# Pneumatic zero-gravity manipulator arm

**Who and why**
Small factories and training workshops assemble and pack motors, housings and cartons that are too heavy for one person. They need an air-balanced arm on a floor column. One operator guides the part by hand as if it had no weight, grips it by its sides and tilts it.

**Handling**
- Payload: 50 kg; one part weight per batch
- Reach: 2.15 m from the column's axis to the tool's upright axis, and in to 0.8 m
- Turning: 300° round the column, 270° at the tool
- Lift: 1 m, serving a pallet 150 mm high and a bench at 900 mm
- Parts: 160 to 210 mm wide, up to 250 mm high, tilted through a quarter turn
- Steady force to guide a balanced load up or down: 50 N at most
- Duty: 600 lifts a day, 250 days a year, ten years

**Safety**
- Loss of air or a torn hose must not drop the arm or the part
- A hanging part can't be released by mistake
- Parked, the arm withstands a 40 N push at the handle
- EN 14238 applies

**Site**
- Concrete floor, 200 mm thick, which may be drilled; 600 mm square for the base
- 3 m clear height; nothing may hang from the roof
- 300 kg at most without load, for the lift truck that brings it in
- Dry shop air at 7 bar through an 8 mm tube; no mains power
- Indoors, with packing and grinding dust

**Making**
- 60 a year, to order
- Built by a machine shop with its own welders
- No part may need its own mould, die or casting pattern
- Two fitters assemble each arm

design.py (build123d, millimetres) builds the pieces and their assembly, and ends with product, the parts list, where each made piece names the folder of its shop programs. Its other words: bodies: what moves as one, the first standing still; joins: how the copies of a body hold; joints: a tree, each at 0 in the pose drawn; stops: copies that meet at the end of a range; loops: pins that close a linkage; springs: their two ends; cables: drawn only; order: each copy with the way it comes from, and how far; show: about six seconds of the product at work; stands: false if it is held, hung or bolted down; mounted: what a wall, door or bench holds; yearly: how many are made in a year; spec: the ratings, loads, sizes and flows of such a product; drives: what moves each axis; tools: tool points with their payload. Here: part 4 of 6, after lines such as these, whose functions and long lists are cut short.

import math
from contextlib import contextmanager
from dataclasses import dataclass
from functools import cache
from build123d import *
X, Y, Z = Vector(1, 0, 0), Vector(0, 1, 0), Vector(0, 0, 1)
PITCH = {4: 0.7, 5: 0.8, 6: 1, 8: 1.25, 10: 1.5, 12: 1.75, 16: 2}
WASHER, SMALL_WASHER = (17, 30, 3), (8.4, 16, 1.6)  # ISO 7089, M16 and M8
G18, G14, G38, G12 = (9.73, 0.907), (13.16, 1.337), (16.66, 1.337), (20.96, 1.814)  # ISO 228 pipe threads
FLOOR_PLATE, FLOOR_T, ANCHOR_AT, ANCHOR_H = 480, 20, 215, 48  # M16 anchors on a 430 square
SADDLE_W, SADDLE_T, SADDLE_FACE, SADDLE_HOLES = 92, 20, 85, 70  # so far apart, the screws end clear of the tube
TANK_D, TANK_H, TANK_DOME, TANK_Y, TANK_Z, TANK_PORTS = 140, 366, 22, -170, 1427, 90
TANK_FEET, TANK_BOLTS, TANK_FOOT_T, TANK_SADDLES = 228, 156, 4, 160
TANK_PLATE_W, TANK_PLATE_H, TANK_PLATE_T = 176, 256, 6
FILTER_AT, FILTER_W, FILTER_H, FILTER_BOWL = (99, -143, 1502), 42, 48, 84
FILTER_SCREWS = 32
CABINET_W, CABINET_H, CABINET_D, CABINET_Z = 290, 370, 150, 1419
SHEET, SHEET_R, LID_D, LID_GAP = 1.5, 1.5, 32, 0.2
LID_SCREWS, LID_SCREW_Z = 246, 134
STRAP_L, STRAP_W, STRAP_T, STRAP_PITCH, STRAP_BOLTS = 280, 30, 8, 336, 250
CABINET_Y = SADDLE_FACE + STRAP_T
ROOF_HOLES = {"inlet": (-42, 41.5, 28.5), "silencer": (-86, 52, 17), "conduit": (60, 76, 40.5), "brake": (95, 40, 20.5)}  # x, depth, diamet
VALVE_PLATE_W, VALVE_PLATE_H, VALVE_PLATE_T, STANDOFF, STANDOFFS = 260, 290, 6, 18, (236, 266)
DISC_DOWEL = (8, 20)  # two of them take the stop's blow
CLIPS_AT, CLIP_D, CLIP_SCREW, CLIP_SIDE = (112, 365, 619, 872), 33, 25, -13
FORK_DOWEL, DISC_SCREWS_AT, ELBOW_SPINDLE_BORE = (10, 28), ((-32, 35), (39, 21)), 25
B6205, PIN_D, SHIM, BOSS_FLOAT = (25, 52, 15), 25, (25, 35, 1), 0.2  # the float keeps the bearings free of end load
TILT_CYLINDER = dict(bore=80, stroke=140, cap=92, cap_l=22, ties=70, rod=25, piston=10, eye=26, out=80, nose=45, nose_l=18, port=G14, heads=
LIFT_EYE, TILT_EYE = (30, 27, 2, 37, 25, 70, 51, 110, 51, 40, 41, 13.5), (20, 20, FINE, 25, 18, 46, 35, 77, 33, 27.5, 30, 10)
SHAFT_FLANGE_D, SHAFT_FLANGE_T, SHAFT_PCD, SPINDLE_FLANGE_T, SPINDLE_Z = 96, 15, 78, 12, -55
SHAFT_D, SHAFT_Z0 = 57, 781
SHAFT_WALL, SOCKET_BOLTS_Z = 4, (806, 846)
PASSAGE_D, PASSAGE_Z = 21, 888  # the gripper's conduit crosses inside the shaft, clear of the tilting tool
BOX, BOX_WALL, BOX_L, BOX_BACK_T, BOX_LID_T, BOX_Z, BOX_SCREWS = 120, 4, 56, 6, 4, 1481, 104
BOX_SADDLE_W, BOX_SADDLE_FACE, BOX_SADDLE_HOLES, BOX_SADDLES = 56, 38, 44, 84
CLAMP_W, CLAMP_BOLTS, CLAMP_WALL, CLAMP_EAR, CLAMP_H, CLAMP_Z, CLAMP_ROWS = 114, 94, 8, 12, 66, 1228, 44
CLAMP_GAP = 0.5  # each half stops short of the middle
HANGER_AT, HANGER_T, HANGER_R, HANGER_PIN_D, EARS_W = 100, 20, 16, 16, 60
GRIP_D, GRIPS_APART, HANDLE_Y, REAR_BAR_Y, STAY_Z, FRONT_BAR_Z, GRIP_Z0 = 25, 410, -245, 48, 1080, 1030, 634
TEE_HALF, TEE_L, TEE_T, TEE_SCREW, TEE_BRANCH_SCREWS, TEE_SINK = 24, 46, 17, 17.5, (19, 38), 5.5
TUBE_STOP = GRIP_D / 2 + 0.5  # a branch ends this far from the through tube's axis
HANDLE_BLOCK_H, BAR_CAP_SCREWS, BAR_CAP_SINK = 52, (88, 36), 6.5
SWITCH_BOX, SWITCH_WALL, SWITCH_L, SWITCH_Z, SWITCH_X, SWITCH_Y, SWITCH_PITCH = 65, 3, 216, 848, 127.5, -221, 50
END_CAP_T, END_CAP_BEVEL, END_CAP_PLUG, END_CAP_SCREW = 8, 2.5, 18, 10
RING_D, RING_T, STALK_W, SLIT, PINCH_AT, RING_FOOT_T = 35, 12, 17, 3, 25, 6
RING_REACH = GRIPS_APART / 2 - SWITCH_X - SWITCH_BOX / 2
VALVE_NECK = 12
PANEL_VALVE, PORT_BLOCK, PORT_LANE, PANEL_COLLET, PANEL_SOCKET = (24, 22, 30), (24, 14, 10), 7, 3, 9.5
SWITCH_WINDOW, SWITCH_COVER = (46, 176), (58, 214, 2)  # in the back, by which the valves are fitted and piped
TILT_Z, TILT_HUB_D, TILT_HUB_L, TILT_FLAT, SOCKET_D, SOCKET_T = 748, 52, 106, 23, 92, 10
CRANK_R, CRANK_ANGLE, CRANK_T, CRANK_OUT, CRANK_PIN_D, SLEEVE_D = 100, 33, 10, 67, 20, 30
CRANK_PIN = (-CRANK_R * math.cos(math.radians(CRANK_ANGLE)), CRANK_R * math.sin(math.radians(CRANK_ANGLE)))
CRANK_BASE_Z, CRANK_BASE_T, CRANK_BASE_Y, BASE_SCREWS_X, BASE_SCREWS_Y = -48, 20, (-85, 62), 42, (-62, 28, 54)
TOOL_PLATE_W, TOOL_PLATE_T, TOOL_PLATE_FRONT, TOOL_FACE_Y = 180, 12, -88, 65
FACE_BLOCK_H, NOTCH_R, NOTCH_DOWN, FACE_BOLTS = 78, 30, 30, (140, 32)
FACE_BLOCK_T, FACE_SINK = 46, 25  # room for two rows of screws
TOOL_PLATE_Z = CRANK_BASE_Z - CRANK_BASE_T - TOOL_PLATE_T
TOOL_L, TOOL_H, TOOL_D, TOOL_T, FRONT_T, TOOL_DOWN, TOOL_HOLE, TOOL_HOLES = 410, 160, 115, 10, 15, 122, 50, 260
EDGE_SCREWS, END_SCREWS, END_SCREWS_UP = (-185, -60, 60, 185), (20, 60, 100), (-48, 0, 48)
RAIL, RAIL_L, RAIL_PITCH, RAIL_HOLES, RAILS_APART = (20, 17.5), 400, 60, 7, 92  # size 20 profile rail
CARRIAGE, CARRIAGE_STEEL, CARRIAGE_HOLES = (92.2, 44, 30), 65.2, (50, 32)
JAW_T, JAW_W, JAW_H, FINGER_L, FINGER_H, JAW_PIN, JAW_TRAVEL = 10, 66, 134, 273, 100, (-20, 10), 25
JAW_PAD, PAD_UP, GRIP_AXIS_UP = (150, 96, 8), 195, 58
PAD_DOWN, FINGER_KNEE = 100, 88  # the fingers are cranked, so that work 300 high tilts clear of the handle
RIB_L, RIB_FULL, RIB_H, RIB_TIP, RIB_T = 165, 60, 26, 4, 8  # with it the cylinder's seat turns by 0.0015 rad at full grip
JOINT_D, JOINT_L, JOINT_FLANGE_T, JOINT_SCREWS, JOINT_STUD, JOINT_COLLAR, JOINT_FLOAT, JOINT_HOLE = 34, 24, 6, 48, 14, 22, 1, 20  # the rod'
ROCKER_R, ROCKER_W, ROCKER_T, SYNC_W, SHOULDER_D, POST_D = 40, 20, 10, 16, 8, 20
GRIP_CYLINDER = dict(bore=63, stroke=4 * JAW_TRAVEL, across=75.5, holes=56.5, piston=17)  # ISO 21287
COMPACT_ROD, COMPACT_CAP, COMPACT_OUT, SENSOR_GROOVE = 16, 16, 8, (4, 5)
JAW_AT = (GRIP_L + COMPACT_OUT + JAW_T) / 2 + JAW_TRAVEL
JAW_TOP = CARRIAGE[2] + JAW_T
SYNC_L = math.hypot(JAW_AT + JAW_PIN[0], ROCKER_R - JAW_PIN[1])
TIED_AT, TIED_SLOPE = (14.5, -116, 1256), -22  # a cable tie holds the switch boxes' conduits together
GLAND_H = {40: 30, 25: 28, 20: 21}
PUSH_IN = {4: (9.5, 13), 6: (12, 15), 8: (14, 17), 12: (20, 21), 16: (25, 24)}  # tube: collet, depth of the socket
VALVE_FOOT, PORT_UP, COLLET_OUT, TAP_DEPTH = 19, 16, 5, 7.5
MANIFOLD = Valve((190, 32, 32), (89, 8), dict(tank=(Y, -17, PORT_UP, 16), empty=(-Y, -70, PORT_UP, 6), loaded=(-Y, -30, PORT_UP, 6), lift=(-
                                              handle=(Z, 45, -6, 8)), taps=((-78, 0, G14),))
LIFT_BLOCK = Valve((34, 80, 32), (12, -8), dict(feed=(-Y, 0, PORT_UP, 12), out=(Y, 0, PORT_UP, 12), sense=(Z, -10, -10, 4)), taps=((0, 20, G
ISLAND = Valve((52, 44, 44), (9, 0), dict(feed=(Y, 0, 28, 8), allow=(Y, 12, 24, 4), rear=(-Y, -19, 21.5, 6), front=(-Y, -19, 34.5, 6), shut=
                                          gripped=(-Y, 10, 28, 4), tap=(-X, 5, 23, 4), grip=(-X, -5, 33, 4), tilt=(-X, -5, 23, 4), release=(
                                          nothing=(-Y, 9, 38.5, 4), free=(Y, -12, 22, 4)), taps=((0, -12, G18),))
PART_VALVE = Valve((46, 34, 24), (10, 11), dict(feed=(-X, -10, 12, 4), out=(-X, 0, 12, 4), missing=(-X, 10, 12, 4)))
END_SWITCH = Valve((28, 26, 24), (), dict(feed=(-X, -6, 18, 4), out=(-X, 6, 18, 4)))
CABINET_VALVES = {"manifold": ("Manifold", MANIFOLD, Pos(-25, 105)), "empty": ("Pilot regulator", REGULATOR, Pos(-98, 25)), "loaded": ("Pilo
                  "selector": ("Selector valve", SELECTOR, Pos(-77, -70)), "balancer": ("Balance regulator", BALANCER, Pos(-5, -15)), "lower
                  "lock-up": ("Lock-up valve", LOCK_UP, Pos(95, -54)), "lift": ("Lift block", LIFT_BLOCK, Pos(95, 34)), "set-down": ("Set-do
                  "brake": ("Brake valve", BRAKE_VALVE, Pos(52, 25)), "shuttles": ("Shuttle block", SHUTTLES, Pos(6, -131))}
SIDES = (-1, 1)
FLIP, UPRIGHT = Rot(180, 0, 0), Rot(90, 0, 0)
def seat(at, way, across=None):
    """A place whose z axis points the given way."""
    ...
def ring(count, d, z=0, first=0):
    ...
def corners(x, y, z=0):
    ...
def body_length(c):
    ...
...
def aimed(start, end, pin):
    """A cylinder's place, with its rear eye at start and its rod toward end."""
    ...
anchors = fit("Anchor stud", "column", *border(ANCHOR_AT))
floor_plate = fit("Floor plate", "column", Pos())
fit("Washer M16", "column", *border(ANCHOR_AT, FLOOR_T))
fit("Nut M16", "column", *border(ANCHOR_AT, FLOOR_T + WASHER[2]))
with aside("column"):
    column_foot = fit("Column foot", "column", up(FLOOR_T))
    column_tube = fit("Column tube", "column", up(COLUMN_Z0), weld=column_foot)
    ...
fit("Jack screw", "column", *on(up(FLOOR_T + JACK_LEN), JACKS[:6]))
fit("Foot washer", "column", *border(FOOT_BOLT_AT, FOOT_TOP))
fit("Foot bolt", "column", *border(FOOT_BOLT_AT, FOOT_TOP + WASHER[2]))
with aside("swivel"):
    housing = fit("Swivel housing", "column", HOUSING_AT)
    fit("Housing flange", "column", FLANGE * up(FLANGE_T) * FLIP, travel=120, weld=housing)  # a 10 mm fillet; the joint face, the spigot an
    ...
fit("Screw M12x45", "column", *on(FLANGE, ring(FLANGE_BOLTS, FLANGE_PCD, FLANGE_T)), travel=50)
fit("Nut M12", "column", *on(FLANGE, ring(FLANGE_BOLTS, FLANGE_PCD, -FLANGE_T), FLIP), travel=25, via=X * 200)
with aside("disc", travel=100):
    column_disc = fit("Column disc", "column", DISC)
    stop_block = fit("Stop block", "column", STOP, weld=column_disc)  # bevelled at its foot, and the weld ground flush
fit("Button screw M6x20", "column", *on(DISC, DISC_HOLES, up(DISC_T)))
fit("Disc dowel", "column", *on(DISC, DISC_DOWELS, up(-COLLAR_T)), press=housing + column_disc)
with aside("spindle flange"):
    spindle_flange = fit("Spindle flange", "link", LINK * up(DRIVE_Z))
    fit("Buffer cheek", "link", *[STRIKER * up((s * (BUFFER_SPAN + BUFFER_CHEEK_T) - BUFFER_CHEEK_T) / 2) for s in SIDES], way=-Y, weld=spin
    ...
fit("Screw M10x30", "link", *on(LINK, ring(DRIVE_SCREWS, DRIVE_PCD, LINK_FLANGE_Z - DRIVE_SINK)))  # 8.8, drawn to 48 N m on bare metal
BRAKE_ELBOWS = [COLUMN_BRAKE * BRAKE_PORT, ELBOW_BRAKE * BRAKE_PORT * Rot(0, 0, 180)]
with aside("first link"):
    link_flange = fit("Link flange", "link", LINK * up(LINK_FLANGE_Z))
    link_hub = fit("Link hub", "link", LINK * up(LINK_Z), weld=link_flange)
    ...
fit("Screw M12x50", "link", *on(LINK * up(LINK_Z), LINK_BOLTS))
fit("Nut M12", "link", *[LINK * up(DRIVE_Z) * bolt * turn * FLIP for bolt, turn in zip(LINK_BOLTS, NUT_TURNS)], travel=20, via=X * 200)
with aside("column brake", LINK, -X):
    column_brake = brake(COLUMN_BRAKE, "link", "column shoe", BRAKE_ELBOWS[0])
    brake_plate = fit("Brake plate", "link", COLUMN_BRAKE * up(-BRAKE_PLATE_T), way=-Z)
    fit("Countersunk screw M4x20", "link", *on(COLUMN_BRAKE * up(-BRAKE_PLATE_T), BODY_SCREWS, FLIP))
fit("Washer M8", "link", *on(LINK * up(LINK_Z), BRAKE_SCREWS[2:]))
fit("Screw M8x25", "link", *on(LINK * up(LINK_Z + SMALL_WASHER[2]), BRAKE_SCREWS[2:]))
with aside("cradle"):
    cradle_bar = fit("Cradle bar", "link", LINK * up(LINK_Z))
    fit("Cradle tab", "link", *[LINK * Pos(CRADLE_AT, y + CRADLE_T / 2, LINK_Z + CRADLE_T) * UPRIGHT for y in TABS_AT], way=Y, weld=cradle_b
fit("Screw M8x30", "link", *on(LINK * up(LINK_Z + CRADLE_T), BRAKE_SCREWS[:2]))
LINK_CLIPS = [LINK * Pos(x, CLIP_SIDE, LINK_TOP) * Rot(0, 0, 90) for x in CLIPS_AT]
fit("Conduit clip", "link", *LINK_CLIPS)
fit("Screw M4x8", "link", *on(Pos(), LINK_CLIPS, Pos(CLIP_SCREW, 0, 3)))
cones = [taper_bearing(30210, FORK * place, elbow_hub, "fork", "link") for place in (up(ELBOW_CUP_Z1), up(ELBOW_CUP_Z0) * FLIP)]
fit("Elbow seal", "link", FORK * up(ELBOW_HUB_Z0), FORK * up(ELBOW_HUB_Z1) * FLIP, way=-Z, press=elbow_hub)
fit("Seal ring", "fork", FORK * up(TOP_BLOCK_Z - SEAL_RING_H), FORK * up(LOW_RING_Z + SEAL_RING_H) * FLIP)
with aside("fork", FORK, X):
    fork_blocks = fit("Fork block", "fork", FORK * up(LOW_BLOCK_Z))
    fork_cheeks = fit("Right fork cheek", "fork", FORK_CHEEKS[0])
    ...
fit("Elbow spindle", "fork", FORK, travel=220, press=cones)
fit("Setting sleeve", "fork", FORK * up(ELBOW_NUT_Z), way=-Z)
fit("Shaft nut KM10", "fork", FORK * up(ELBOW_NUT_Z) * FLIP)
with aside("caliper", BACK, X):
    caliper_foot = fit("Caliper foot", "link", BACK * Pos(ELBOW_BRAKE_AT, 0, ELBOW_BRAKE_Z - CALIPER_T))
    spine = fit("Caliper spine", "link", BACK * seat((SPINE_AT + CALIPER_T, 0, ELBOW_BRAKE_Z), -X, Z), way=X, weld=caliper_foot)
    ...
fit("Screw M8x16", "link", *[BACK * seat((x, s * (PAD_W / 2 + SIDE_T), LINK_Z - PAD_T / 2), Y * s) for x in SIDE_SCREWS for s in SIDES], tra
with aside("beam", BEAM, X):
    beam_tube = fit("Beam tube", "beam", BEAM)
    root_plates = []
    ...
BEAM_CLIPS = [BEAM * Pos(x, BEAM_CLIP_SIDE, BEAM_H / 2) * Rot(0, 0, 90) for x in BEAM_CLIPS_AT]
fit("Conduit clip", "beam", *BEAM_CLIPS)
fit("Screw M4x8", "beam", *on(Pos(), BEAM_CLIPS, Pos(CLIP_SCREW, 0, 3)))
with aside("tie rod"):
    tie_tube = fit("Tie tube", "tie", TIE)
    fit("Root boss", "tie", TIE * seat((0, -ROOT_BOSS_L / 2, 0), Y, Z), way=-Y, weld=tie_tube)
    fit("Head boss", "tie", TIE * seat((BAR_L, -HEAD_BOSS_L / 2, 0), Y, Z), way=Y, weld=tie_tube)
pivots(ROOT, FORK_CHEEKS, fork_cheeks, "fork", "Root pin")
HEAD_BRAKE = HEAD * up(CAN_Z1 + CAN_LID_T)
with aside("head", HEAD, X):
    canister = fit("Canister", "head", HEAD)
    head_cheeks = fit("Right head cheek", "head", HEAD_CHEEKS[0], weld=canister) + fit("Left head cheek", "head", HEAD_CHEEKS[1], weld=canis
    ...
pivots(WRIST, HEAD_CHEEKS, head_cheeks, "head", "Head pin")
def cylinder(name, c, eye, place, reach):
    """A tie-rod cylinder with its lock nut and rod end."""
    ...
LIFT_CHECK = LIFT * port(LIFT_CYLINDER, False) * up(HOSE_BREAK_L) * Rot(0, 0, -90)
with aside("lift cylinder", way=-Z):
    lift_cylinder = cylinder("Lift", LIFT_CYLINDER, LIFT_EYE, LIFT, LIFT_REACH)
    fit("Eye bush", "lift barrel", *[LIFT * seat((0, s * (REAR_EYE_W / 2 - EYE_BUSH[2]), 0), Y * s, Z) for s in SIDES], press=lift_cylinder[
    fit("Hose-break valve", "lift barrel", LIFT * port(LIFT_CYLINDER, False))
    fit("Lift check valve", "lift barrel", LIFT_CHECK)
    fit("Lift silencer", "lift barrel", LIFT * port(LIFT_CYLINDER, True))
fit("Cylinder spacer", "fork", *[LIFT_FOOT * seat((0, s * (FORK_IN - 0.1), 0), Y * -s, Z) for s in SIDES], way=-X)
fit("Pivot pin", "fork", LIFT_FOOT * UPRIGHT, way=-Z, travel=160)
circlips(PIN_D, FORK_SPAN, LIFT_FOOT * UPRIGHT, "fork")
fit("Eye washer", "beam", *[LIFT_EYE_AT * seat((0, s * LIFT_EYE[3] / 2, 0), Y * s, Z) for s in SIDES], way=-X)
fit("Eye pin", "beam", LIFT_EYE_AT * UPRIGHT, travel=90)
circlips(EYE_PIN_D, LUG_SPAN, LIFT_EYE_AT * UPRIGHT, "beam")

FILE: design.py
# ================================================================ 6: hanging shaft and valve box
VALVE_BOX = HANG * Pos(0, -BOX_SADDLE_FACE, BOX_Z) * UPRIGHT
BOX_GLAND = {thread: on(VALVE_BOX * up(BOX_BACK_T), places) for thread, places in BOX_GLANDS_AT.items()}
with aside("hanging shaft", way=-Z):
    shaft = fit("Hanging shaft", "shaft", HANG * up(SHAFT_Z0))
    fit("Shaft flange", "shaft", SHAFT * up(SPINDLE_Z - SHAFT_FLANGE_T), weld=shaft)
    fit("Box saddle", "shaft", *[HANG * Rot(0, 0, 180) * up(BOX_Z + (s * BOX_SADDLES - SADDLE_T) / 2) for s in SIDES], way=Y, weld=shaft)
fit("Screw M8x25", "shaft", *on(SHAFT * up(SPINDLE_Z - SHAFT_FLANGE_T), SHAFT_SCREWS, FLIP), travel=30, via=X * 200)
fit("Valve box back", "shaft", VALVE_BOX)
fit("Screw M5x16", "shaft", *on(VALVE_BOX, corners(BOX_SADDLE_HOLES, BOX_SADDLES, BOX_BACK_T)))
fit("Valve island", "shaft", VALVE_BOX * up(BOX_BACK_T))
fit("Screw M4x25", "shaft", *on(VALVE_BOX, feet(ISLAND), up(BOX_BACK_T + VALVE_FOOT)))
fit("Island silencer", "shaft", *on(VALVE_BOX * up(BOX_BACK_T), valve_taps(ISLAND)))
with aside("valve box", VALVE_BOX):
    fit("Valve box", "shaft", VALVE_BOX * up(BOX_BACK_T))
    for thread, places in BOX_GLAND.items():
        fit(f"Gland M{thread}", "shaft", *places)
        fit(f"Gland nut M{thread}", "shaft", *on(Pos(), places, up(-BOX_WALL) * FLIP), travel=20)
    fit("Box silencer", "shaft", VALVE_BOX * up(BOX_BACK_T) * BOX_SILENCER)
fit("Valve box lid", "shaft", VALVE_BOX * up(BOX_BACK_T + BOX_L))
fit("Screw M4x65", "shaft", *on(VALVE_BOX, corners(BOX_SCREWS, BOX_SCREWS, BOX_BACK_T + BOX_L + BOX_LID_T)))

# ================================================================ 7: handle
STAY, EAR_FACE = HANG * up(STAY_Z), CLAMP_GAP + CLAMP_EAR
SWITCH_BOXES = [HANG * Pos(s * SWITCH_X, SWITCH_Y, SWITCH_Z) for s in SIDES]
LEVER = ("Lever valve", "Thumb lever")
CONTROLS = [(("Toggle valve", "Toggle"), LEVER, LEVER, LEVER), (("Indicator body", "Indicator"), ("Load toggle valve", "Toggle"), LEVER, LEVER)]  # left, right
BOX_ENDS = [up(SWITCH_L / 2), FLIP * up(SWITCH_L / 2)]


def tee(at, cap_way, branch, through, stem):
    place = HANG * seat(at, cap_way, branch)
    fit("Tee clamp", "shaft", place * FLIP, travel=25, clamp=through + stem)
    fit("Tee cap", "shaft", place, travel=25, clamp=through + stem)
    fit("Screw M5x25", "shaft", *on(place, TEE_HOLES, up(TEE_T - TEE_SINK)), travel=35)


fit("Handle block", "shaft", STAY, way=Y, clamp=shaft)
fit("Handle strap", "shaft", STAY * Rot(0, 0, 180), way=Y, clamp=shaft)
fit("Screw M8x30", "shaft", *[STAY * seat((s * CLAMP_BOLTS / 2, -EAR_FACE, 0), -Y) for s in SIDES])
rear_bar = fit("Rear bar", "shaft", STAY * seat((-REAR_BAR_L / 2, REAR_BAR_Y, 0), X, Y), way=X, clamp=["Handle block-1"])
fit("Bar cap", "shaft", STAY * Pos(0, REAR_BAR_Y), way=Y, clamp=rear_bar)
fit("Screw M6x25", "shaft", *on(STAY * Pos(0, REAR_BAR_Y + CLAMP_GAP + TEE_T + 1 - BAR_CAP_SINK), CAP_HOLES))
grips = []
for s, box, controls in zip(SIDES, SWITCH_BOXES, CONTROLS):
    x = s * GRIPS_APART / 2
    JOINS.append([*fit("Tube plug", "shaft", STAY * seat((s * REAR_BAR_L / 2, REAR_BAR_Y, 0), X * s)), *rear_bar, "press"])
    stay = fit("Handle stay", "shaft", STAY * seat((x, REAR_BAR_Y - TUBE_STOP, 0), -Y))
    tee((x, REAR_BAR_Y, STAY_Z), Z, -Y, rear_bar, stay)
    with aside("right grip" if s > 0 else "left grip", HANG, -Y):
        fit("Switch box", "shaft", box)
        panel = [box * seat((0, -SWITCH_BOX / 2, z), -Y, X * s) for z in SWITCHES_AT]
        for place, (valve, head) in zip(panel, controls):
            fit(valve, "shaft", place, way=-Z)
            fit(head, "shaft", place)
        fit("Switch box cap", "shaft", *on(box, BOX_ENDS))
        fit("Gland M20", "shaft", *on(box, BOX_ENDS, up(END_CAP_T)))
        fit("Button screw M5x16", "shaft", *[box * seat((-s * SWITCH_BOX / 2, 0, k * CAP_SCREW_Z), X * -s) for k in SIDES])
        fit("Switch box cover", "shaft", box * SWITCH_BACK)
        fit("Button screw M5x16", "shaft", *on(box * SWITCH_BACK, SWITCH_COVER_HOLES, up(SWITCH_COVER[2])))
        rings = [HANG * seat((x, HANDLE_Y, SWITCH_Z + k * CAP_SCREW_Z + s * RING_T / 2), Z * -s, X * -s) for k in SIDES]
        box_clamps = fit("Box clamp", "shaft", *rings, way=-X)
        fit("Screw M5x20", "shaft", *on(Pos(), rings, seat((RING_REACH - RING_FOOT_T, SWITCH_Y - HANDLE_Y, RING_T / 2), -X)))
        grip = fit("Handle grip", "shaft", HANG * Pos(x, HANDLE_Y, GRIP_Z0), travel=400, clamp=box_clamps)
        fit("Screw M5x16", "shaft", *on(Pos(), rings, seat((PINCH_AT, -STALK_W / 2, RING_T / 2), -Y)))
        fit("Tube plug", "shaft", HANG * Pos(x, HANDLE_Y, GRIP_Z0) * FLIP, HANG * Pos(x, HANDLE_Y, GRIP_Z0 + GRIP_L_TUBE), press=grip)
    tee((x, HANDLE_Y, STAY_Z), X * s, Y, grip, stay)
    grips.append(grip)

# ================================================================ 8: gripper, tilt hub and tilt cylinder
JAWS = {"right jaw": TOOL * Pos(JAW_AT, 0, CARRIAGE[2]), "left jaw": TOOL * Rot(0, 0, 180) * Pos(JAW_AT, 0, CARRIAGE[2])}
FINGERS = {"right jaw": JAWS["right jaw"] * seat((JAW_T / 2, 0, JAW_T), -X, Z), "left jaw": JAWS["left jaw"] * seat((-JAW_T / 2, 0, JAW_T), X, Z)}  # z points to the left on both
RIBS = {body: TOOL * seat((s * (JAW_AT + JAW_T / 2), (FINGER_H - RIB_T) / 2, JAW_TOP), Y * s, Z) * up(-RIB_T / 2) for body, s in zip(JAWS, (1, -1))}
PAD_AT = Pos(PAD_UP, PAD_DOWN, JAW_T)
PART_SENSOR = FINGERS["left jaw"] * PAD_AT
GRIP = TOOL * seat((JAW_T / 2 - JAW_AT, 0, JAW_TOP + GRIP_AXIS_UP), X, -Z)
GRIP_ELBOW, GRIP_CHECK = (GRIP * place * Rot(0, 0, turn) for place, turn in zip(compact_ports(GRIP_CYLINDER), (0, -90)))
GRIP_TEE = GRIP_ELBOW * seat((elbow_sizes("grip")[1], 0, elbow_sizes("grip")[0]), X, -Y)
GRIP_SWITCH = GRIP * seat((0, GRIP_CYLINDER["across"] / 2, COMPACT_CAP + END_SWITCH.size[0] / 2), Y, Z)
GRIP_JOINT, TUBE_HOLE = GRIP * up(2 * JAW_AT), TOOL * seat((-TOOL_HOLES / 2, -TOOL_H / 2, TOOL_D / 2), -Y, X)
ROCKER = TOOL * up(JAW_TOP - ROCKER_T)
ROCKER_PINS = {"right": ROCKER * Pos(0, ROCKER_R, ROCKER_T), "left": ROCKER * Rot(0, 0, 180) * Pos(0, ROCKER_R, ROCKER_T)}
SYNC_ANGLE = math.degrees(math.asin((JAW_PIN[1] - ROCKER_R) / SYNC_L))
with aside("tilt hub", way=-Z):
    tilt_hub = fit("Tilt hub", "shaft", TILT * seat((-TILT_HUB_L / 2, 0, 0), X, Z))
    fit("Tilt socket", "shaft", TILT * up(TILT_FLAT), weld=tilt_hub)
    fit("Tilt bush", "shaft", *[TILT * seat((s * TILT_HUB_L / 2, 0, 0), X * s) for s in SIDES], press=tilt_hub)
fit("Button screw M10x20", "shaft", *[HANG * seat((s * SHAFT_D / 2, 0, z), X * s) for z in SOCKET_BOLTS_Z for s in SIDES])
with aside("tool", way=-Z, travel=300):
    fit("Tool front", "tool", TOOL * up(-FRONT_T))
    fit("Face block", "tool", TILT * Pos(0, TOOL_FACE_Y, TOOL_PLATE_Z) * UPRIGHT)
    fit("Screw M8x45", "tool", *on(TOOL, corners(*FACE_BOLTS, FACE_SINK - FRONT_T - FACE_BLOCK_T), FLIP))
    fit("Nut M8", "tool", *on(TOOL, corners(*FACE_BOLTS)))
    fit("Rail", "tool", *on(TOOL, RAILS))
    fit("Screw M5x16", "tool", *[TOOL * rail * screw * up(RAIL[1] - 8.5) for rail in RAILS for screw in RAIL_SCREWS])
    fit("Rocker post", "tool", TOOL)
    fit("Button screw M6x25", "tool", TOOL * up(-FRONT_T) * FLIP)
    fit("Washer M8", "tool", ROCKER * up(-SMALL_WASHER[2] - 0.1))
    fit("Rocker", "rocker", ROCKER)
    fit("Shoulder screw", "tool", ROCKER * up(-SMALL_WASHER[2] - 0.1))
    for body, jaw in JAWS.items():
        fit("Carriage", body, *on(jaw * up(-CARRIAGE[2]), RAILS), way=X, travel=150)
        with aside(body, jaw):
            jaw_base = fit("Jaw base", body, jaw)
            finger = fit("Jaw finger", body, FINGERS[body], way=X, weld=jaw_base)
            fit("Jaw rib", body, RIBS[body], way=Y, weld=jaw_base + finger)
        fit("Screw M5x16", body, *[jaw * rail * hole for rail in RAILS for hole in corners(*CARRIAGE_HOLES, JAW_T)])
    for side, pin in ROCKER_PINS.items():
        ends = {"rocker": pin, f"{side} jaw": JAWS[f"{side} jaw"] * Pos(*JAW_PIN, JAW_T)}
        for body, place in ends.items():
            fit("Washer M8", body, place)
        fit("Rocker link", f"{side} link", pin * up(SMALL_WASHER[2] + 0.1) * Rot(0, 0, SYNC_ANGLE))
        for body, place in ends.items():
            fit("Shoulder screw", body, place)
    with aside("grip cylinder", TOOL):
        grip_cylinder = unit(GRIP, ("Grip cylinder", "left jaw"), ("Grip piston", "right jaw", up(2 * JAW_TRAVEL)))
        grip_elbow = fit("Grip elbow", "left jaw", GRIP_ELBOW)
        fit("Grip tee", "left jaw", GRIP_TEE, press=grip_elbow)
        fit("Grip check valve", "left jaw", GRIP_CHECK)
        fit("End switch", "left jaw", GRIP_SWITCH, clamp=grip_cylinder[:1])
    fit("Screw M8x25", "left jaw", *on(GRIP, screw_square(GRIP_CYLINDER, -JAW_T), FLIP))
    unit(GRIP_JOINT, ("Floating joint", "right jaw"), ("Floating stud", "right jaw"))
    fit("Screw M6x16", "right jaw", *on(GRIP_JOINT, JOINT_HOLES, up(JOINT_FLANGE_T)))
    pads = fit("Jaw pad", "right jaw", FINGERS["right jaw"] * PAD_AT, glue=["Jaw finger-1"]) + fit("Jaw pad", "left jaw", PART_SENSOR * up(-JAW_T) * FLIP, glue=["Jaw finger-2"])
    part_valve = unit(PART_SENSOR, ("Part valve", "left jaw"), ("Part plunger", "plunger"))
    fit("Screw M4x25", "left jaw", *on(PART_SENSOR, feet(PART_VALVE), up(VALVE_FOOT)))
    for s in SIDES:
        fit("Tool shelf", "tool", TOOL * Pos(0, s * TOOL_EDGE) * UPRIGHT, way=Z * -s, travel=130)
    fit("Shelf bush", "tool", TUBE_HOLE, press=["Tool shelf-1"])
    fit("Button screw M5x25", "tool", *[TOOL * Pos(x, s * TOOL_EDGE, -FRONT_T) * FLIP for x in EDGE_SCREWS for s in SIDES])
    TOOL_ENDS = [TOOL * seat((s * TOOL_L / 2, 0, 0), X * s, Y * s) for s in SIDES]
    fit("Tool end", "tool", *TOOL_ENDS)
    END_SCREWS_AT = [end * Pos(*hole, TOOL_T) for end in TOOL_ENDS for hole in END_HOLES]
    fit("Knurled screw", "tool", END_SCREWS_AT.pop(END_HOLES.index((TOOL_EDGE, END_SCREWS[-1]))))
    fit("Screw M5x20", "tool", *END_SCREWS_AT)
    fit("Tool plate", "tool", TILT * up(TOOL_PLATE_Z), way=-Y, travel=160)
    with aside("cranks"):
        crank_base = fit("Crank base", "tool", TILT * up(CRANK_BASE_Z - CRANK_BASE_T))
        fit("Crank", "tool", *[TILT * seat((x, 0, 0), X, Y) for x in (-CRANK_OUT, CRANK_IN)], way=Y, weld=crank_base)
    fit("Screw M8x30", "tool", *on(TILT * up(CRANK_BASE_Z), BASE_HOLES[:2]))
    fit("Screw M8x50", "tool", *on(TILT * up(CRANK_BASE_Z), BASE_HOLES[2:]))
ACROSS = seat((0, 0, 0), X)
fit("Pivot pin", "tool", TILT * ACROSS, travel=150)
circlips(PIN_D, 2 * CRANK_OUT, TILT * ACROSS, "tool")

CLAMP, HANGER, CRANK_EYE = HANG * up(CLAMP_Z), HANG * Pos(0, -HANGER_AT, HANGER_Z), TILT * Pos(0, *CRANK_PIN)
TILTER, TILT_REACH = aimed(HANGER, CRANK_EYE, heading(HANG, X))
TILT_ELBOWS = [TILTER * Rot(0, 0, TILT_PORTS) * port(TILT_CYLINDER, front) * Rot(0, 0, 90) for front in (False, True)]
fit("Shaft clamp", "shaft", CLAMP, way=Y, clamp=shaft)
with aside("hanger", HANG, -Y):
    front_clamp = fit("Shaft clamp", "shaft", CLAMP * Rot(0, 0, 180), way=Y, clamp=shaft)
    fit("Cylinder hanger", "shaft", HANGER * seat((HANGER_T / 2, 0, 0), -X, -Y), way=X, weld=front_clamp)
fit("Screw M8x35", "shaft", *[CLAMP * seat((s * CLAMP_BOLTS / 2, -EAR_FACE, z), -Y) for s in SIDES for z in CLAMP_ROWS_AT])
fit("Nut M8", "shaft", *[CLAMP * seat((s * CLAMP_BOLTS / 2, EAR_FACE, z), Y, Z) for s in SIDES for z in CLAMP_ROWS_AT])
with aside("tilt cylinder", HANG, -Y, 300):
    tilt_cylinder = cylinder("Tilt", TILT_CYLINDER, TILT_EYE, TILTER, TILT_REACH)
    fit("Tilt elbow", "tilt barrel", *TILT_ELBOWS)
fit("Hanger pin", "shaft", HANGER * ACROSS)
circlips(HANGER_PIN_D, EARS_W, HANGER * ACROSS, "shaft")
fit("Crank sleeve", "tool", *[CRANK_EYE * seat((s * (TILT_EYE[3] / 2 + 0.1), 0, 0), X * s, Y) for s in SIDES], way=-X, travel=60)
fit("Crank pin", "tool", CRANK_EYE * ACROSS, travel=150)
circlips(CRANK_PIN_D, 2 * CRANK_OUT, CRANK_EYE * ACROSS, "tool")
front_bar = fit("Front bar", "shaft", HANG * seat((TUBE_STOP - GRIPS_APART / 2, HANDLE_Y, FRONT_BAR_Z), X, Y), way=-X)
for s, grip in zip(SIDES, grips):
    tee((s * GRIPS_APART / 2, HANDLE_Y, FRONT_BAR_Z), -Y, X * -s, grip, front_bar)

# ================================================================ 9: cabinet, tank and filter
CABINET = seat((0, CABINET_Y, CABINET_Z), Y, -X)
VALVE_PLATE = CABINET * up(SHEET + STANDOFF + VALVE_PLATE_T)  # its face
ROOF = {name: CABINET * seat((x, CABINET_H / 2, z), Y, Z) for name, (x, z, _) in ROOF_HOLES.items()}
TANK_PLATE, TANK, FILTER = Pos(0, -SADDLE_FACE, TANK_Z) * UPRIGHT, Pos(0, TANK_Y, TANK_Z), Pos(FILTER_AT)
TANK_ELBOWS = [TANK * TANK_BOSSES[0] * Rot(0, 0, 180), TANK * TANK_BOSSES[2]]
with aside("cabinet", CABINET):
    fit("Cabinet", "column", CABINET)
    fit("Cabinet strap", "column", *[CABINET * Pos(0, s * STRAP_PITCH / 2, -STRAP_T) for s in SIDES], way=-Z)
    fit("Button screw M8x20", "column", *on(CABINET, corners(STRAP_BOLTS, STRAP_PITCH, -STRAP_T), FLIP))
    fit("Nut M8", "column", *on(CABINET, corners(STRAP_BOLTS, STRAP_PITCH, SHEET)), travel=160)
    fit("Standoff", "column", *on(CABINET, corners(*STANDOFFS, SHEET)), travel=160)
    fit("Button screw M5x8", "column", *on(CABINET, corners(*STANDOFFS), FLIP))
fit("Screw M8x20", "column", *on(CABINET, corners(SADDLE_HOLES, STRAP_PITCH, SHEET)), travel=170)
fit("Valve plate", "column", VALVE_PLATE * up(-VALVE_PLATE_T), travel=160)
fit("Button screw M5x12", "column", *on(VALVE_PLATE, corners(*STANDOFFS)), travel=160)
for name, _, at in CABINET_VALVES.values():
    fit(name, "column", VALVE_PLATE * at, travel=160)
fit("Screw M4x25", "column", *[VALVE_PLATE * at * foot * up(VALVE_FOOT) for _, valve, at in CABINET_VALVES.values() for foot in feet(valve)], travel=160)
LIFT_GAUGE, BLEED = on(VALVE_PLATE * CABINET_VALVES["lift"][2], valve_taps(LIFT_BLOCK))
fit("Safety valve", "column", *on(VALVE_PLATE * CABINET_VALVES["manifold"][2], valve_taps(MANIFOLD)), travel=160)
fit("Bleed valve", "column", BLEED, travel=160)
join("press", *unit(LIFT_GAUGE, ("Gauge", "column"), ("Gauge dial", "column"), travel=160))
for hole, fitting, nut in (("inlet", "Bulkhead union", "Union nut"), ("silencer", "Silencer", "Silencer nut"), ("conduit", "Gland M40", "Gland nut M40"), ("brake", "Gland M20", "Gland nut M20")):
    fit(fitting, "column", ROOF[hole])
    fit(nut, "column", ROOF[hole] * up(-SHEET) * FLIP, travel=15, via=X * CABINET_D)
fit("Cabinet lid", "column", CABINET * up(LID_Z) * FLIP, way=-Z)
fit("Tapping screw", "column", *[CABINET * seat((i * LID_W / 2, j * LID_SCREWS / 2, LID_SCREW_Z), X * i) for i in SIDES for j in SIDES])
with aside("tank plate", TANK_PLATE):
    tank_plate = fit("Tank plate", "column", TANK_PLATE)
    fit("Filter bracket", "column", FILTER * seat((-FILTER_W / 2, FILTER_OUT, 0), -X, -Y), way=X, weld=tank_plate)
fit("Countersunk screw M8x16", "column", *on(TANK_PLATE, corners(SADDLE_HOLES, TANK_SADDLES, TANK_PLATE_T)))
fit("Air tank", "column", TANK, way=-Y, travel=160)
fit("Screw M6x10", "column", *on(TANK_PLATE, corners(TANK_BOLTS, TANK_FEET, TANK_PLATE_T + TANK_FOOT_T)), travel=170)
fit("Tank elbow", "column", *TANK_ELBOWS)
fit("Tank plug", "column", TANK * TANK_BOSSES[1])
fit("Drain cock", "column", TANK * TANK_BOSSES[3])
with aside("filter", way=X):
    unit(FILTER, ("Filter regulator", "column"), ("Filter bowl", "column"))
    fit("Inlet valve", "column", FILTER * FILTER_PORTS[0])
    fit("Tank elbow", "column", FILTER * FILTER_PORTS[1])
fit("Screw M4x40", "column", *[FILTER * seat((FILTER_W / 2 - 7, 0, s * FILTER_SCREWS / 2), X) for s in SIDES])
join("press", *unit(FILTER * GAUGE_PORT, ("Gauge", "column"), ("Gauge dial", "column")))  # under its bezel

# ================================================================ hoses
def leg(body, frame, *points):
    return [(body, Vector(spot(frame, *point))) for point in points]


def mouth(body, elbow, kind):
    """From inside an elbow's socket straight out."""
    high, reach = elbow_sizes(kind)
    return leg(body, elbow, (reach - 8, 0, high), (reach + 6, 0, high))


def gland(body, place, thread=20, depth=10):
    """From inside a gland straight out."""
    return leg(body, place, (0, 0, -depth), (0, 0, GLAND_H[thread] + 1))


def straight(body, fitting):
    return leg(body, fitting, (0, 0, 4), (0, 0, STRAIGHT_H + 1))


def clipped(body, clips):
    return [point for clip in clips for point in leg(body, clip, (0, 12, CLIP_D / 2 + 1.5), (0, -12, CLIP_D / 2 + 1.5))]


def hose(d, finish, *legs):
    points, through = [point for part in legs for point in part], []
    for k, (body, at) in enumerate(points):
        come, go = at - points[max(k - 1, 0)][1], points[min(k + 1, len(points) - 1)][1] - at
        way = come * go.length**2 + go * come.length**2 if come.length and go.length else come + go
        through.append([body, tuple(round(v, 1) for v in at), tuple(round(v, 3) for v in way.normalized())])
    return {"d": d, "finish": finish, "through": through}


SLEEVE, BLUE, BLACK_TIE = "black rubber", "#1878d8 plastic", "black plastic"
FEED, OUT, DOWN, UP = -1, 1, -1, 1
SLOTS = [place.position for place in ring(5, 7.2, first=90)]  # five tubes 4 in a conduit 16
WORLD, IN_CABINET, IN_BOX = ("column", Pos()), ("column", VALVE_PLATE), ("shaft", VALVE_BOX * up(BOX_BACK_T))
SWITCH_GLANDS = [on(box, BOX_ENDS, up(END_CAP_T)) for box in SWITCH_BOXES]


def plugged(where, valve, name, at=Pos()):
    """From inside a valve's port straight out."""
    return leg(where[0], where[1] * at * valve_port(valve, name), (0, 0, 2 - PUSH_IN[valve.ports[name][3]][1]), (0, 0, 1))


def cabinet(key, name):
    _, valve, at = CABINET_VALVES[key]
    return plugged(IN_CABINET, valve, name, at)


def island(name):
    return plugged(IN_BOX, ISLAND, name)


def socketed(body, place):
    """From inside a push-in socket straight out."""
    return leg(body, place, (0, 0, -9), (0, 0, 1))


def roof(name, x=0, y=0):
    """From inside a fitting in the cabinet's roof straight in."""
    return leg("column", ROOF[name], (x, y, 6), (x, y, -12))


def box_gland(thread, k, across, high):
    """From inside a conduit straight into the valve box; across and high place the tube in its bore."""
    at, way = BOX_GLANDS_AT[thread][k].position, Vector(heading(BOX_GLANDS_AT[thread][k]))
    slot = at + Vector(abs(way.Y), abs(way.X)) * across + Z * high
    return leg(*IN_BOX, *[tuple(slot + way * out) for out in (10, -10)])


def side_gland(k, slot):
    return box_gland(20, k, SLOTS[slot].Y, SLOTS[slot].X)


def run(where, d, start, end, *via):
    return hose(d, BLUE, start, leg(*where, *via), end[::-1])


def panel_port(where, k, lane, way):
    """From inside a port of a switch box's k-th control, counted from the top, straight up or down."""
    return leg(*where, *[(lane * PORT_LANE, PORT_BEHIND - SWITCH_BOX / 2, SWITCHES_AT[k] + way * (PANEL_MOUTH + out)) for out in (2 - PANEL_SOCKET, 1)])


def box_end(where, way, slot):
    """From inside a switch box's top or bottom conduit straight in."""
    return leg(*where, *[(SLOTS[slot].X, SLOTS[slot].Y, way * (SWITCH_L / 2 + out)) for out in (16, -2)])


SUPPLY_HOSES = [
    hose(8, "clear", leg("column", FILTER * FILTER_PORTS[0], (INLET_L - 8, 0, INLET_OUT), (INLET_L + 10, 0, INLET_OUT)),
         leg(*WORLD, (88, -180, 1290), (68, -175, 1180), (72, -160, 1030), (127, -130, 910), (228, -90, 810), (295, -50, 665), (269, -40, 535), (194, -60, 430), (110, -80, 412), (68, -70, 475),
             (102, -30, 557), (185, 0, 577), (241, 10, 519), (220, 0, 397), (144, -20, 290), (125, -35, 238), (207, -25, 232), (335, -40, 227), (404, -80, 185), (377, -140, 118),
             (262, -180, 95), (175, -160, 108), (150, -110, 133), (195, -55, 130), (265, 50, 45), (357, 36, 10), (416, -61, 4), (372, -144, 4), (275, -116, 4))),
    hose(16, SLEEVE, mouth("column", FILTER * FILTER_PORTS[1], "tank"), leg(*WORLD, (112, -107, 1390), (114, -125, 1300), (100, -165, 1238), (60, -220, 1216), (15, -260, 1245)), mouth("column", TANK_ELBOWS[0], "tank")[::-1]),
    hose(16, SLEEVE, mouth("column", TANK_ELBOWS[1], "tank"), leg(*WORLD, (10, -258, 1610), (42, -222, 1655), (74, -160, 1674), (100, -60, 1682), (86, 42, 1690), (50, 108, 1680)),
         leg("column", ROOF["inlet"], (0, 0, 26), (0, 0, -16)), cabinet("manifold", "tank")[::-1]),
]
CABINET_TUBES = [
    run(IN_CABINET, 12, cabinet("manifold", "lift"), cabinet("balancer", "feed")),
    run(IN_CABINET, 12, cabinet("balancer", "out"), cabinet("lowering", "feed")),
    run(IN_CABINET, 12, cabinet("lowering", "out"), cabinet("lock-up", "feed")),
    run(IN_CABINET, 12, cabinet("lock-up", "out"), cabinet("lift", "feed")),
    run(IN_CABINET, 12, cabinet("lift", "out"), roof("conduit", -2, 7.5)),  # lift
    run(IN_CABINET, 12, cabinet("balancer", "exhaust"), roof("silencer"), (-65, 122, 38)),
    run(IN_CABINET, 8, cabinet("manifold", "handle"), roof("conduit", 8, -5), (41, 138, 68)),  # supply for the handle
    run(IN_CABINET, 6, cabinet("manifold", "empty"), cabinet("empty", "feed")),
    run(IN_CABINET, 6, cabinet("manifold", "loaded"), cabinet("loaded", "feed")),
    run(IN_CABINET, 6, cabinet("empty", "out"), cabinet("selector", "empty")),
    run(IN_CABINET, 6, cabinet("loaded", "out"), cabinet("selector", "loaded")),
    run(IN_CABINET, 6, cabinet("selector", "out"), cabinet("balancer", "pilot"), (-32, -120, 33)),
    run(IN_CABINET, 6, cabinet("manifold", "brake"), cabinet("brake", "feed")),
    run(IN_CABINET, 6, cabinet("brake", "column"), roof("brake"), (78, 92, 55)),  # lets the column brake go
    run(IN_CABINET, 6, cabinet("brake", "elbow"), roof("conduit", 0, -3)),  # lets the elbow brake go
    run(IN_CABINET, 6, cabinet("brake", "head"), roof("conduit", 9, 4)),  # applies the head brake
    run(IN_CABINET, 4, cabinet("brake", "sense"), cabinet("lock-up", "sense"), (70, -6, 58)),
    run(IN_CABINET, 4, cabinet("lift", "sense"), cabinet("set-down", "sense"), (69, -28, 66)),
    run(IN_CABINET, 4, cabinet("brake", "signal"), cabinet("set-down", "feed"), (70, 32, 49), (60, 3, 61)),
    run(IN_CABINET, 4, cabinet("shuttles", "latch"), cabinet("selector", "latch"), (-38, -115, 70)),
    run(IN_CABINET, 4, cabinet("shuttles", "reset"), cabinet("selector", "reset"), (-42, -98, 60)),
    run(IN_CABINET, 4, cabinet("shuttles", "open"), cabinet("lowering", "pilot"), (48, -124, 60)),
    run(IN_CABINET, 4, cabinet("shuttles", "loaded"), roof("conduit", 2, -11), (10, 20, 100)),  # "loaded"
    run(IN_CABINET, 4, cabinet("shuttles", "empty"), roof("conduit", -2.5, -11), (5, 16, 87), (43, 142, 52)),  # "empty"
    run(IN_CABINET, 4, cabinet("shuttles", "free"), roof("conduit", -4.5, -7), (20, 20, 100)),  # "no load"
    run(IN_CABINET, 4, cabinet("brake", "check"), roof("conduit", -11, 2.5), (30, 32, 51), (56, 130, 40)),  # opens the lift's check valve
    run(IN_CABINET, 4, cabinet("brake", "pilot"), roof("conduit", -8, -1)),  # "run"
    run(IN_CABINET, 4, cabinet("set-down", "out"), roof("conduit", -9, -6), (55, 108, 47)),  # "set down"
]
ELBOW_BRANCH, LIFT_BRANCH, HEAD_BRANCH = (-75, -100, 2102), (0, 96, 2082), (-62, 240, 2015)  # where tubes leave the conduit
# The main conduit arches behind the column, outside the sweep of the link's tail, and comes in level over the slewing axis. It has 1190 from the gland to the first clip,
# and the column brake's hose 700; at the far stop they need 900 and 520, even if they are wound tight round the column's head
ARM_HOSES = [
    hose(32, SLEEVE, gland("column", ROOF["conduit"], 40), leg(*WORLD, (-79, 190, 1707), (-190, 331, 1838), (-258, 389, 1890), (-345, 375, 1995), (-339, 310, 2073), (-272, 233, 2108), (-137, 98, 2112)),
         leg("link", LINK, (21, 28, 2112)), clipped("link", LINK_CLIPS), leg("link", FORK, (-15, -170, 2116), ELBOW_BRANCH, (-118, -10, 2088)),
         leg("fork", FORK, (-90, 66, 2082), LIFT_BRANCH, (130, 92, 2095)), leg("beam", BEAM, (190, 35, 120), (310, -28, 102)), clipped("beam", BEAM_CLIPS),
         leg("head", HANG, HEAD_BRANCH, (-88, 150, 1992), (-96, 70, 1952), (-78, -10, 1912)), leg("shaft", HANG, (-38, -66, 1870), (-6, -88, 1812), (3, -88, 1750), (0, -78, 1675)), gland("shaft", BOX_GLAND[40][0], 40)[::-1]),
    hose(14, SLEEVE, gland("column", ROOF["brake"]), leg(*WORLD, (-127, 188, 1732), (-168, 206, 1758), (-241, 169, 1776), (-217, -4, 1764), (-184, -86, 1769)), leg("link", BRAKE_ELBOWS[0], (115, -7, 25), (42, 0, 11))),
    hose(6, "red plastic", mouth("link", BRAKE_ELBOWS[0], "brake"), leg("link", BRAKE_ELBOWS[0], (48, 0, 11))),
    hose(14, SLEEVE, leg("link", FORK, ELBOW_BRANCH), leg("link", BACK, (158, -70, 2040), (200, -62, 1960), (218, -42, 1885), (208, -8, 1824), (170, 30, 1812)), leg("link", BRAKE_ELBOWS[1], (72, 0, 14), (52, 0, 12))),
    hose(6, "red plastic", mouth("link", BRAKE_ELBOWS[1], "brake"), leg("link", BRAKE_ELBOWS[1], (58, 0, 12))),
    hose(12, SLEEVE, mouth("lift barrel", LIFT_CHECK, "lift"), leg("fork", FORK, (215, 122, 1958), (206, 118, 2048), (142, 108, 2086), (95, 94, 2085))),
    hose(4, SLEEVE, socketed("lift barrel", LIFT_CHECK * pilot_port("lift")), leg("lift barrel", FORK, (131, 124, 1868)), leg("fork", FORK, (200, 132, 1962), (198, 128, 2044), (146, 118, 2082), (105, 94, 2090))),
    hose(6, SLEEVE, straight("head", HEAD_BRAKE * CAP_PORT), leg("head", HANG, (-8, 115, 2046), (-30, 185, 2040), HEAD_BRANCH)),
]
TILT_SLEEVE_END, GRIP_SLEEVE_END = (85, -70, 1120), -45


def tool_loop(y, z):
    """From the top shelf's left hole past the tilt axis, where its length hardly changes, into the gripper's conduit; y and z place the tube in the bundle."""
    out, far = -1.5 * z, 1.5 * y  # it fans out from the conduit's mouth
    return (leg("tool", TOOL, (out - TOOL_HOLES / 2, -TOOL_EDGE, TOOL_D / 2 + far), (out - TOOL_HOLES / 2, -TOOL_EDGE - 45 - y, TOOL_D / 2 + y - 25))
            + leg("shaft", HANG, (out - 122, 35 + y, TILT_Z + 16 + y), (out - 112, far - 5, TILT_Z + 75), (GRIP_SLEEVE_END - 35 - z / 2, y, PASSAGE_Z - 6 + z), (GRIP_SLEEVE_END, y, PASSAGE_Z + z),
                  (GRIP_SLEEVE_END + 10, y, PASSAGE_Z + z)))


IN_JAW = ("left jaw", TOOL)


def part_port(name):
    return plugged(("left jaw", PART_SENSOR), PART_VALVE, name)


def switch_port(name):
    return plugged(("left jaw", GRIP_SWITCH), END_SWITCH, name)


TOOL_HOSES = [
    hose(16, SLEEVE, gland("shaft", BOX_GLAND[20][0]), leg("shaft", HANG, (-106, -72, 1456), (-84, -76, 1402), (-42, -86, 1352), (-4, -100, 1300), (6, -116, 1255), (-8, -142, 1205), (-45, -170, 1148), (-92, -198, 1088), (-121, -216, 1040)),
         gland("shaft", SWITCH_GLANDS[0][0])[::-1]),
    hose(16, SLEEVE, gland("shaft", BOX_GLAND[20][1]), leg("shaft", HANG, (104, -72, 1458), (78, -76, 1404), (42, -90, 1355), (18, -100, 1305), (23, -116, 1257), (46, -135, 1206), (86, -168, 1149), (119, -198, 1090), (128, -217, 1035)),
         gland("shaft", SWITCH_GLANDS[1][0])[::-1]),
    hose(16, SLEEVE, gland("shaft", SWITCH_GLANDS[0][1]), leg("shaft", HANG, (-102, SWITCH_Y, 656), (-35, SWITCH_Y, 633), (35, SWITCH_Y, 633), (102, SWITCH_Y, 656)), gland("shaft", SWITCH_GLANDS[1][1])[::-1]),
    hose(3, BLACK_TIE, leg("shaft", HANG * Pos(TIED_AT) * Rot(TIED_SLOPE, 0, 0), (0, -10, 0), (9, -10, 0), (19, 0, 0), (9, 10, 0), (-9, 10, 0), (-19, 0, 0), (-9, -10, 0), (0, -10, 0))),
    hose(20, SLEEVE, gland("shaft", BOX_GLAND[25][0], 25), leg("shaft", HANG, (-8, -72, 1335), (18, -72, 1275), (52, -66, 1205), (76, -48, 1130), (78, -32, 1065), (92, -26, 1000), (128, -26, 968), (162, -30, 1000), (152, -42, 1068), (118, -58, 1106), TILT_SLEEVE_END)),
    hose(20, SLEEVE, gland("shaft", BOX_GLAND[25][1], 25), leg("shaft", HANG, (26, -66, 1330), (52, -52, 1265), (82, -28, 1180), (100, 0, 1085), (126, 8, 1010), (134, 6, 955), (100, 2, 903),
                                                             (40, 0, PASSAGE_Z), (0, 0, PASSAGE_Z), (GRIP_SLEEVE_END, 0, PASSAGE_Z))),
    hose(6, "clear", mouth("tilt barrel", TILT_ELBOWS[0], "tilt"), leg("shaft", HANG, (62, -128, 1146), (76, -92, 1134), TILT_SLEEVE_END)),
    hose(6, "clear", mouth("tilt barrel", TILT_ELBOWS[1], "tilt"), leg("shaft", HANG, (62, -130, 1005), (66, -112, 1070), TILT_SLEEVE_END)),
    hose(6, BLUE, socketed("left jaw", GRIP_TEE * TEE_PORTS[6]), leg(*IN_JAW, (-84, -50, 64), (-107, -55, 62)), tool_loop(3.2, -3)),  # opens the jaws
    hose(6, BLUE, mouth("left jaw", GRIP_CHECK, "grip"), leg(*IN_JAW, (17, -53, 52), (-40, -55, 52), (-102, -55, 52)), tool_loop(-3.2, -3)),  # shuts them
    run(IN_JAW, 4, socketed("left jaw", GRIP_TEE * TEE_PORTS[4]), socketed("left jaw", GRIP_CHECK * pilot_port("grip"))),  # opens the check valve
    hose(4, BLUE, part_port("feed"), leg(*IN_JAW, (-143, 62, 160), (-146, 0, 92), (-138, -45, 64)), tool_loop(4.5, 3)),  # "gripped"
    hose(4, BLUE, part_port("out"), leg(*IN_JAW, (-143, 68, 154), (-146, 6, 86), (-140, -43, 59)), tool_loop(0, 5.3)),  # "part"
    run(IN_JAW, 4, part_port("missing"), switch_port("feed"), (-132, 100, 165), (-134, 70, 120)),  # "no part"
    hose(4, BLUE, switch_port("out"), leg(*IN_JAW, (-135, 59, 85), (-149, 42, 76), (-139, -39, 55)), tool_loop(-4.5, 3)),  # "shut on nothing"
]
VALVE_BOX_TUBES = [
    run(IN_BOX, 8, box_gland(40, 0, 0, 0), island("feed")),  # supply
    run(IN_BOX, 4, box_gland(40, 0, 9, -6), island("allow")),  # "set down"
    run(IN_BOX, 6, island("rear"), box_gland(25, 0, 0, -4)),  # tilt cylinder
    run(IN_BOX, 6, island("front"), box_gland(25, 0, 0, 4)),
    run(IN_BOX, 6, island("shut"), box_gland(25, 1, 0, -4)),  # grip cylinder
    run(IN_BOX, 6, island("open"), box_gland(25, 1, 0, 4)),
    run(IN_BOX, 4, island("gripped"), box_gland(25, 1, -5.5, 0)),  # to the part valve
    run(IN_BOX, 4, box_gland(25, 1, -5, 4.5), island("nothing")),  # from the end switch
    run(IN_BOX, 4, island("free"), box_gland(40, 0, -9, -6)),  # "no load"
    run(IN_BOX, 4, island("tap"), side_gland(0, 1)),  # left switch box
    run(IN_BOX, 4, island("tilt"), side_gland(0, 2)),
    run(IN_BOX, 4, island("grip"), side_gland(0, 3)),
    run(IN_BOX, 4, island("release"), side_gland(0, 4)),
    run(IN_BOX, 4, side_gland(0, 0), box_gland(40, 0, -9, 2), (-25, 25, 29)),  # "run"
    run(IN_BOX, 4, island("level"), side_gland(1, 1)),  # right switch box
    run(IN_BOX, 4, box_gland(25, 1, 5.5, 0), side_gland(1, 3)),  # from the part valve
    run(IN_BOX, 4, side_gland(1, 0), box_gland(40, 0, 11, 1), (23, 28, 29)),  # "loaded"
    run(IN_BOX, 4, side_gland(1, 4), box_gland(40, 0, 8, 7), (26, 24, 34)),  # "empty"
]
LEFT_BOX, RIGHT_BOX = (("shaft", box) for box in SWITCH_BOXES)
SWITCH_BOX_TUBES = [
    run(LEFT_BOX, 4, panel_port(LEFT_BOX, 0, FEED, UP), box_end(LEFT_BOX, UP, 2), (-5, -2, 100)),  # supply
    run(LEFT_BOX, 4, panel_port(LEFT_BOX, 0, OUT, UP), box_end(LEFT_BOX, UP, 3), (6, 0, 98)),  # "run"
    run(LEFT_BOX, 4, panel_port(LEFT_BOX, 0, FEED, DOWN), panel_port(LEFT_BOX, 2, FEED, UP), (-5, 14, 24)),
    run(LEFT_BOX, 4, panel_port(LEFT_BOX, 2, FEED, DOWN), box_end(LEFT_BOX, DOWN, 0), (-3, 14, -78)),  # supply, across to the right box
    run(LEFT_BOX, 4, panel_port(LEFT_BOX, 3, FEED, DOWN), box_end(LEFT_BOX, DOWN, 2)),  # from the right hand's lever
    run(LEFT_BOX, 4, panel_port(LEFT_BOX, 3, FEED, UP), panel_port(LEFT_BOX, 1, FEED, DOWN), (-16, 6, -25)),
    run(LEFT_BOX, 4, panel_port(LEFT_BOX, 1, OUT, UP), box_end(LEFT_BOX, UP, 4), (4, 13, 86)),  # grip
    run(LEFT_BOX, 4, panel_port(LEFT_BOX, 2, OUT, UP), box_end(LEFT_BOX, UP, 0), (-5, 22, 62)),  # tilt
    run(LEFT_BOX, 4, panel_port(LEFT_BOX, 3, OUT, UP), box_end(LEFT_BOX, UP, 1), (9, 14, -29), (8, 17, 14), (-4, 17, 54), (-9, 16, 78)),  # release
    run(RIGHT_BOX, 4, panel_port(RIGHT_BOX, 0, FEED, UP), box_end(RIGHT_BOX, UP, 2)),  # from the part valve
    run(RIGHT_BOX, 4, panel_port(RIGHT_BOX, 0, FEED, DOWN), panel_port(RIGHT_BOX, 1, FEED, UP)),
    run(RIGHT_BOX, 4, panel_port(RIGHT_BOX, 1, OUT, UP), box_end(RIGHT_BOX, UP, 4), (15, 3, 80)),  # "loaded"
    run(RIGHT_BOX, 4, panel_port(RIGHT_BOX, 1, OUT, DOWN), box_end(RIGHT_BOX, UP, 0), (-11, 22, -2), (-14, 23, -1), (-2, 10, 88)),  # "empty"
    run(RIGHT_BOX, 4, panel_port(RIGHT_BOX, 2, FEED, UP), panel_port(RIGHT_BOX, 1, FEED, DOWN)),  # supply for "empty"
    run(RIGHT_BOX, 4, panel_port(RIGHT_BOX, 2, OUT, UP), box_end(RIGHT_BOX, UP, 1), (8, 12, 11), (-13, 6, 91)),  # level
    run(RIGHT_BOX, 4, panel_port(RIGHT_BOX, 3, FEED, DOWN), box_end(RIGHT_BOX, DOWN, 2)),  # supply
    run(RIGHT_BOX, 4, panel_port(RIGHT_BOX, 3, FEED, UP), panel_port(RIGHT_BOX, 2, FEED, DOWN)),
    run(RIGHT_BOX, 4, panel_port(RIGHT_BOX, 3, OUT, DOWN), box_end(RIGHT_BOX, DOWN, 3)),  # to the left hand's grip and release levers
]


# ================================================================ materials, finishes and bought parts
def made(material, finish, names):
    return {name: {"folder": name.lower().replace(" ", "_"), "material": material, "finish": finish} for name in names.split(", ")}


def bought(name, material, finish, grams, *threads):
    return {"bought": name, "material": material, "finish": finish, "grams": grams, **({"threads": list(threads)} if threads else {})}


def thread(male, size, length, place=Pos()):
    """A thread from a place down its z axis."""
    return {"male": male, "d": size[0], "pitch": size[1], "from": spot(place), "to": spot(place, z=-length)}


def metric(d):
    return d, PITCH[d]


def tie_rod_cylinder(name, title, c, eye, turn, grams):
    ports = [thread(False, c["port"], 13, Rot(0, 0, turn) * port(c, front)) for front in (False, True)]
    tip = c["eye"] + body_length(c) + c["out"] + eye[11] + 1.4 * eye[1]
    rod_end = f"female rod end M{eye[1]} x {eye[2]}, right-hand, bore {eye[0]}, ISO 8139"
    return {f"{name} rear cap": bought(title, "aluminium", BLACK_CAP, grams[0], ports[0]), f"{name} barrel": bought(title, "aluminium", "aluminium", grams[1]),
            f"{name} front cap": bought(title, "aluminium", BLACK_CAP, grams[2], ports[1]), f"{name} rod": bought(title, "steel", "chrome", grams[3], thread(True, eye[1:3], eye[11] + 1.4 * eye[1], up(tip))),
            f"{name} rod nut": bought(f"piston rod nut M{eye[1]} x {eye[2]}", "steel", ZINC, grams[4], thread(False, eye[1:3], eye[11], FLIP)),
            f"{name} rod end": bought(rod_end, "steel", ZINC, grams[5], thread(False, eye[1:3], eye[8], up(-eye[7]) * FLIP)), f"{name} rod end ball": bought(rod_end, "steel", "chrome", grams[6])}


def compact_cylinder(name, c, action, grams):
    title = f"compact air cylinder, bore {c['bore']}, stroke {c['stroke']}, {action}, magnetic piston, ISO 21287"
    holes = [thread(False, metric(8), 16, place * FLIP) for place in screw_square(c)] + [thread(False, G18, 7.5, place) for place in compact_ports(c)]
    return {f"{name} cylinder": bought(title, "aluminium", "aluminium", grams[0], *holes),
            f"{name} piston": bought(title, "steel", "chrome", grams[1], thread(False, metric(10), 16, up(compact_length(c) + COMPACT_OUT)))}


def screwed_in(name, material, finish, grams, size, length=7):
    return bought(name, material, finish, grams, thread(True, size, length))


def valve_unit(name, valve, grams):
    return bought(name, "aluminium", "aluminium", grams, *[thread(False, tap[2], TAP_DEPTH + 1, place) for tap, place in zip(valve.taps, valve_taps(valve))])


def lock_nut(name, size, high, grams):
    return bought(name, "brass", "nickel", grams, thread(False, size, high, FLIP))


YELLOW, ZINC, BLACK_CAP, BLACK, NICKEL = "#f7c600 paint", "zinc steel", "#18181a paint", "black plastic", "nickel"
S235, S355, C45, ALUMINIUM = "mild steel S235", "structural steel S355", "steel C45", "aluminium 6061-T6"
NECK, HEAD_BRAKE_NAME = (VALVE_NECK, 1), "short-stroke air cylinder, bore 40, stroke 5, spring return, nose M24 x 1.5"
FILTER_NAME, GAUGE_NAME = "air filter regulator G3/8, 5 micron, 0.5 to 8.5 bar", "regulator gauge dia. 41, 0 to 10 bar, G1/8"
PART_VALVE_NAME = "plunger-operated 5/2 valve, spring return, switches at 1.5 of 4 mm, tube 4"
JOINT_NAME = "floating joint for a piston rod, flange type, stud M10, 4.4 kN, floats 1 mm and 5 degrees each way"
STANDARDS = {"Screw": "ISO4762", "Button screw": "ISO7380", "Countersunk screw": "ISO10642", "Nut": "ISO4032"}
PIECES = {
    **made(S235, YELLOW, "Floor plate, Column foot, Column tube, Gusset, Column saddle, Link hub, Hub lid, Caliper pad, Cradle bar, Cradle tab, "
           "Beam tube, Root plate, Root boss, Head boss, Beam lug, Tie tube, Hanging shaft, Shaft flange, Box saddle, Tank plate, Filter bracket"),
    **made(S355, YELLOW, "Column flange, Swivel housing, Housing flange, Spindle flange, Buffer cheek, Link flange, Link tube, Link knee, Knee plate, Elbow hub"),
    **made("steel DC01", YELLOW, "Cabinet, Cabinet lid"),
    **made(S235, ZINC, "Brake shoe, Fork block, Caliper foot, Caliper spine, Caliper side, Right fork cheek, Left fork cheek, Canister, Right head cheek, Left head cheek, "
           "Canister lid, Cylinder spacer, Tilt hub, Tilt socket, Crank, Crank base, Crank sleeve, Cylinder hanger, Rocker post, Rocker, Rocker link"),
    **made(S355, ZINC, "Column disc, Stop block, Striker, Elbow disc, Buffer seat, Head bridge, Shaft clamp, Jaw base, Jaw finger, Jaw rib"),
    **made(C45, "steel", "Column spindle, Elbow spindle, Seal ring, Setting sleeve, Brake cup, Root pin, Head pin"),
    **made(C45, ZINC, "Head spindle, Brake piston, Pivot pin, Eye pin, Hanger pin, Crank pin"),
    **made(ALUMINIUM, "aluminium", "Brake body, Brake plate, Valve plate, Handle block, Handle strap, Bar cap, Tee clamp, Tee cap, Box clamp, Switch box, Switch box cover, Tool front, Tool shelf, Tool end, Tool plate, Face block, "
           "Bearing cover, Cabinet strap"),
    **made(ALUMINIUM, "#b4b8bc paint", "Valve box, Valve box back, Valve box lid"),
    **made("stainless steel 304", "stainless steel", "Rear bar, Front bar, Handle stay, Handle grip"),
    **made("phenolic laminate", "brown plastic", "Brake cone"),
    **made("acetal (POM)", "#55595e plastic", "Switch box cap"),
    **made("rubber NBR", "black rubber", "Jaw pad, Swivel buffer"),
    **made("spring steel", "blackened steel", "Brake spring"),

    **{name: {"bought": STANDARDS[name.split(" M")[0]] + " M" + name.split(" M")[1], "finish": ZINC} for name in PLACES if name.split(" M")[0] in STANDARDS},
    "Anchor stud": bought("bonded anchor stud M16 x 165, 8.8, the part above the floor", "steel", ZINC, 75, thread(True, metric(16), ANCHOR_H, up(ANCHOR_H))),
    "Washer M16": {"bought": "ISO7089 M16"},
    "Washer M8": {"bought": "ISO7089 M8"},
    "Foot washer": {"bought": "ISO7089 M16", "finish": "blackened steel"},
    "Foot bolt": {"bought": "ISO4762 M16x35", "finish": "blackened steel"},
    "Jack screw": {"bought": "ISO4762 M12x60", "finish": ZINC},
    "Screw M4x65": {"bought": "ISO4762 M4x65", "finish": "blackened steel"},
    "Set screw": {"bought": "ISO4026 M6x10"},
    "Cup lock screw": {"bought": "ISO4026 M5x12"},
    "Key plug": {"bought": "ISO4026 M8x8"},
    "Dowel pin": {"bought": "ISO2338 8x24"},
    **{name: {"bought": "ISO2338 {}x{}".format(*size)} for name, size in (("Disc dowel", DISC_DOWEL), ("Fork dowel", FORK_DOWEL))},
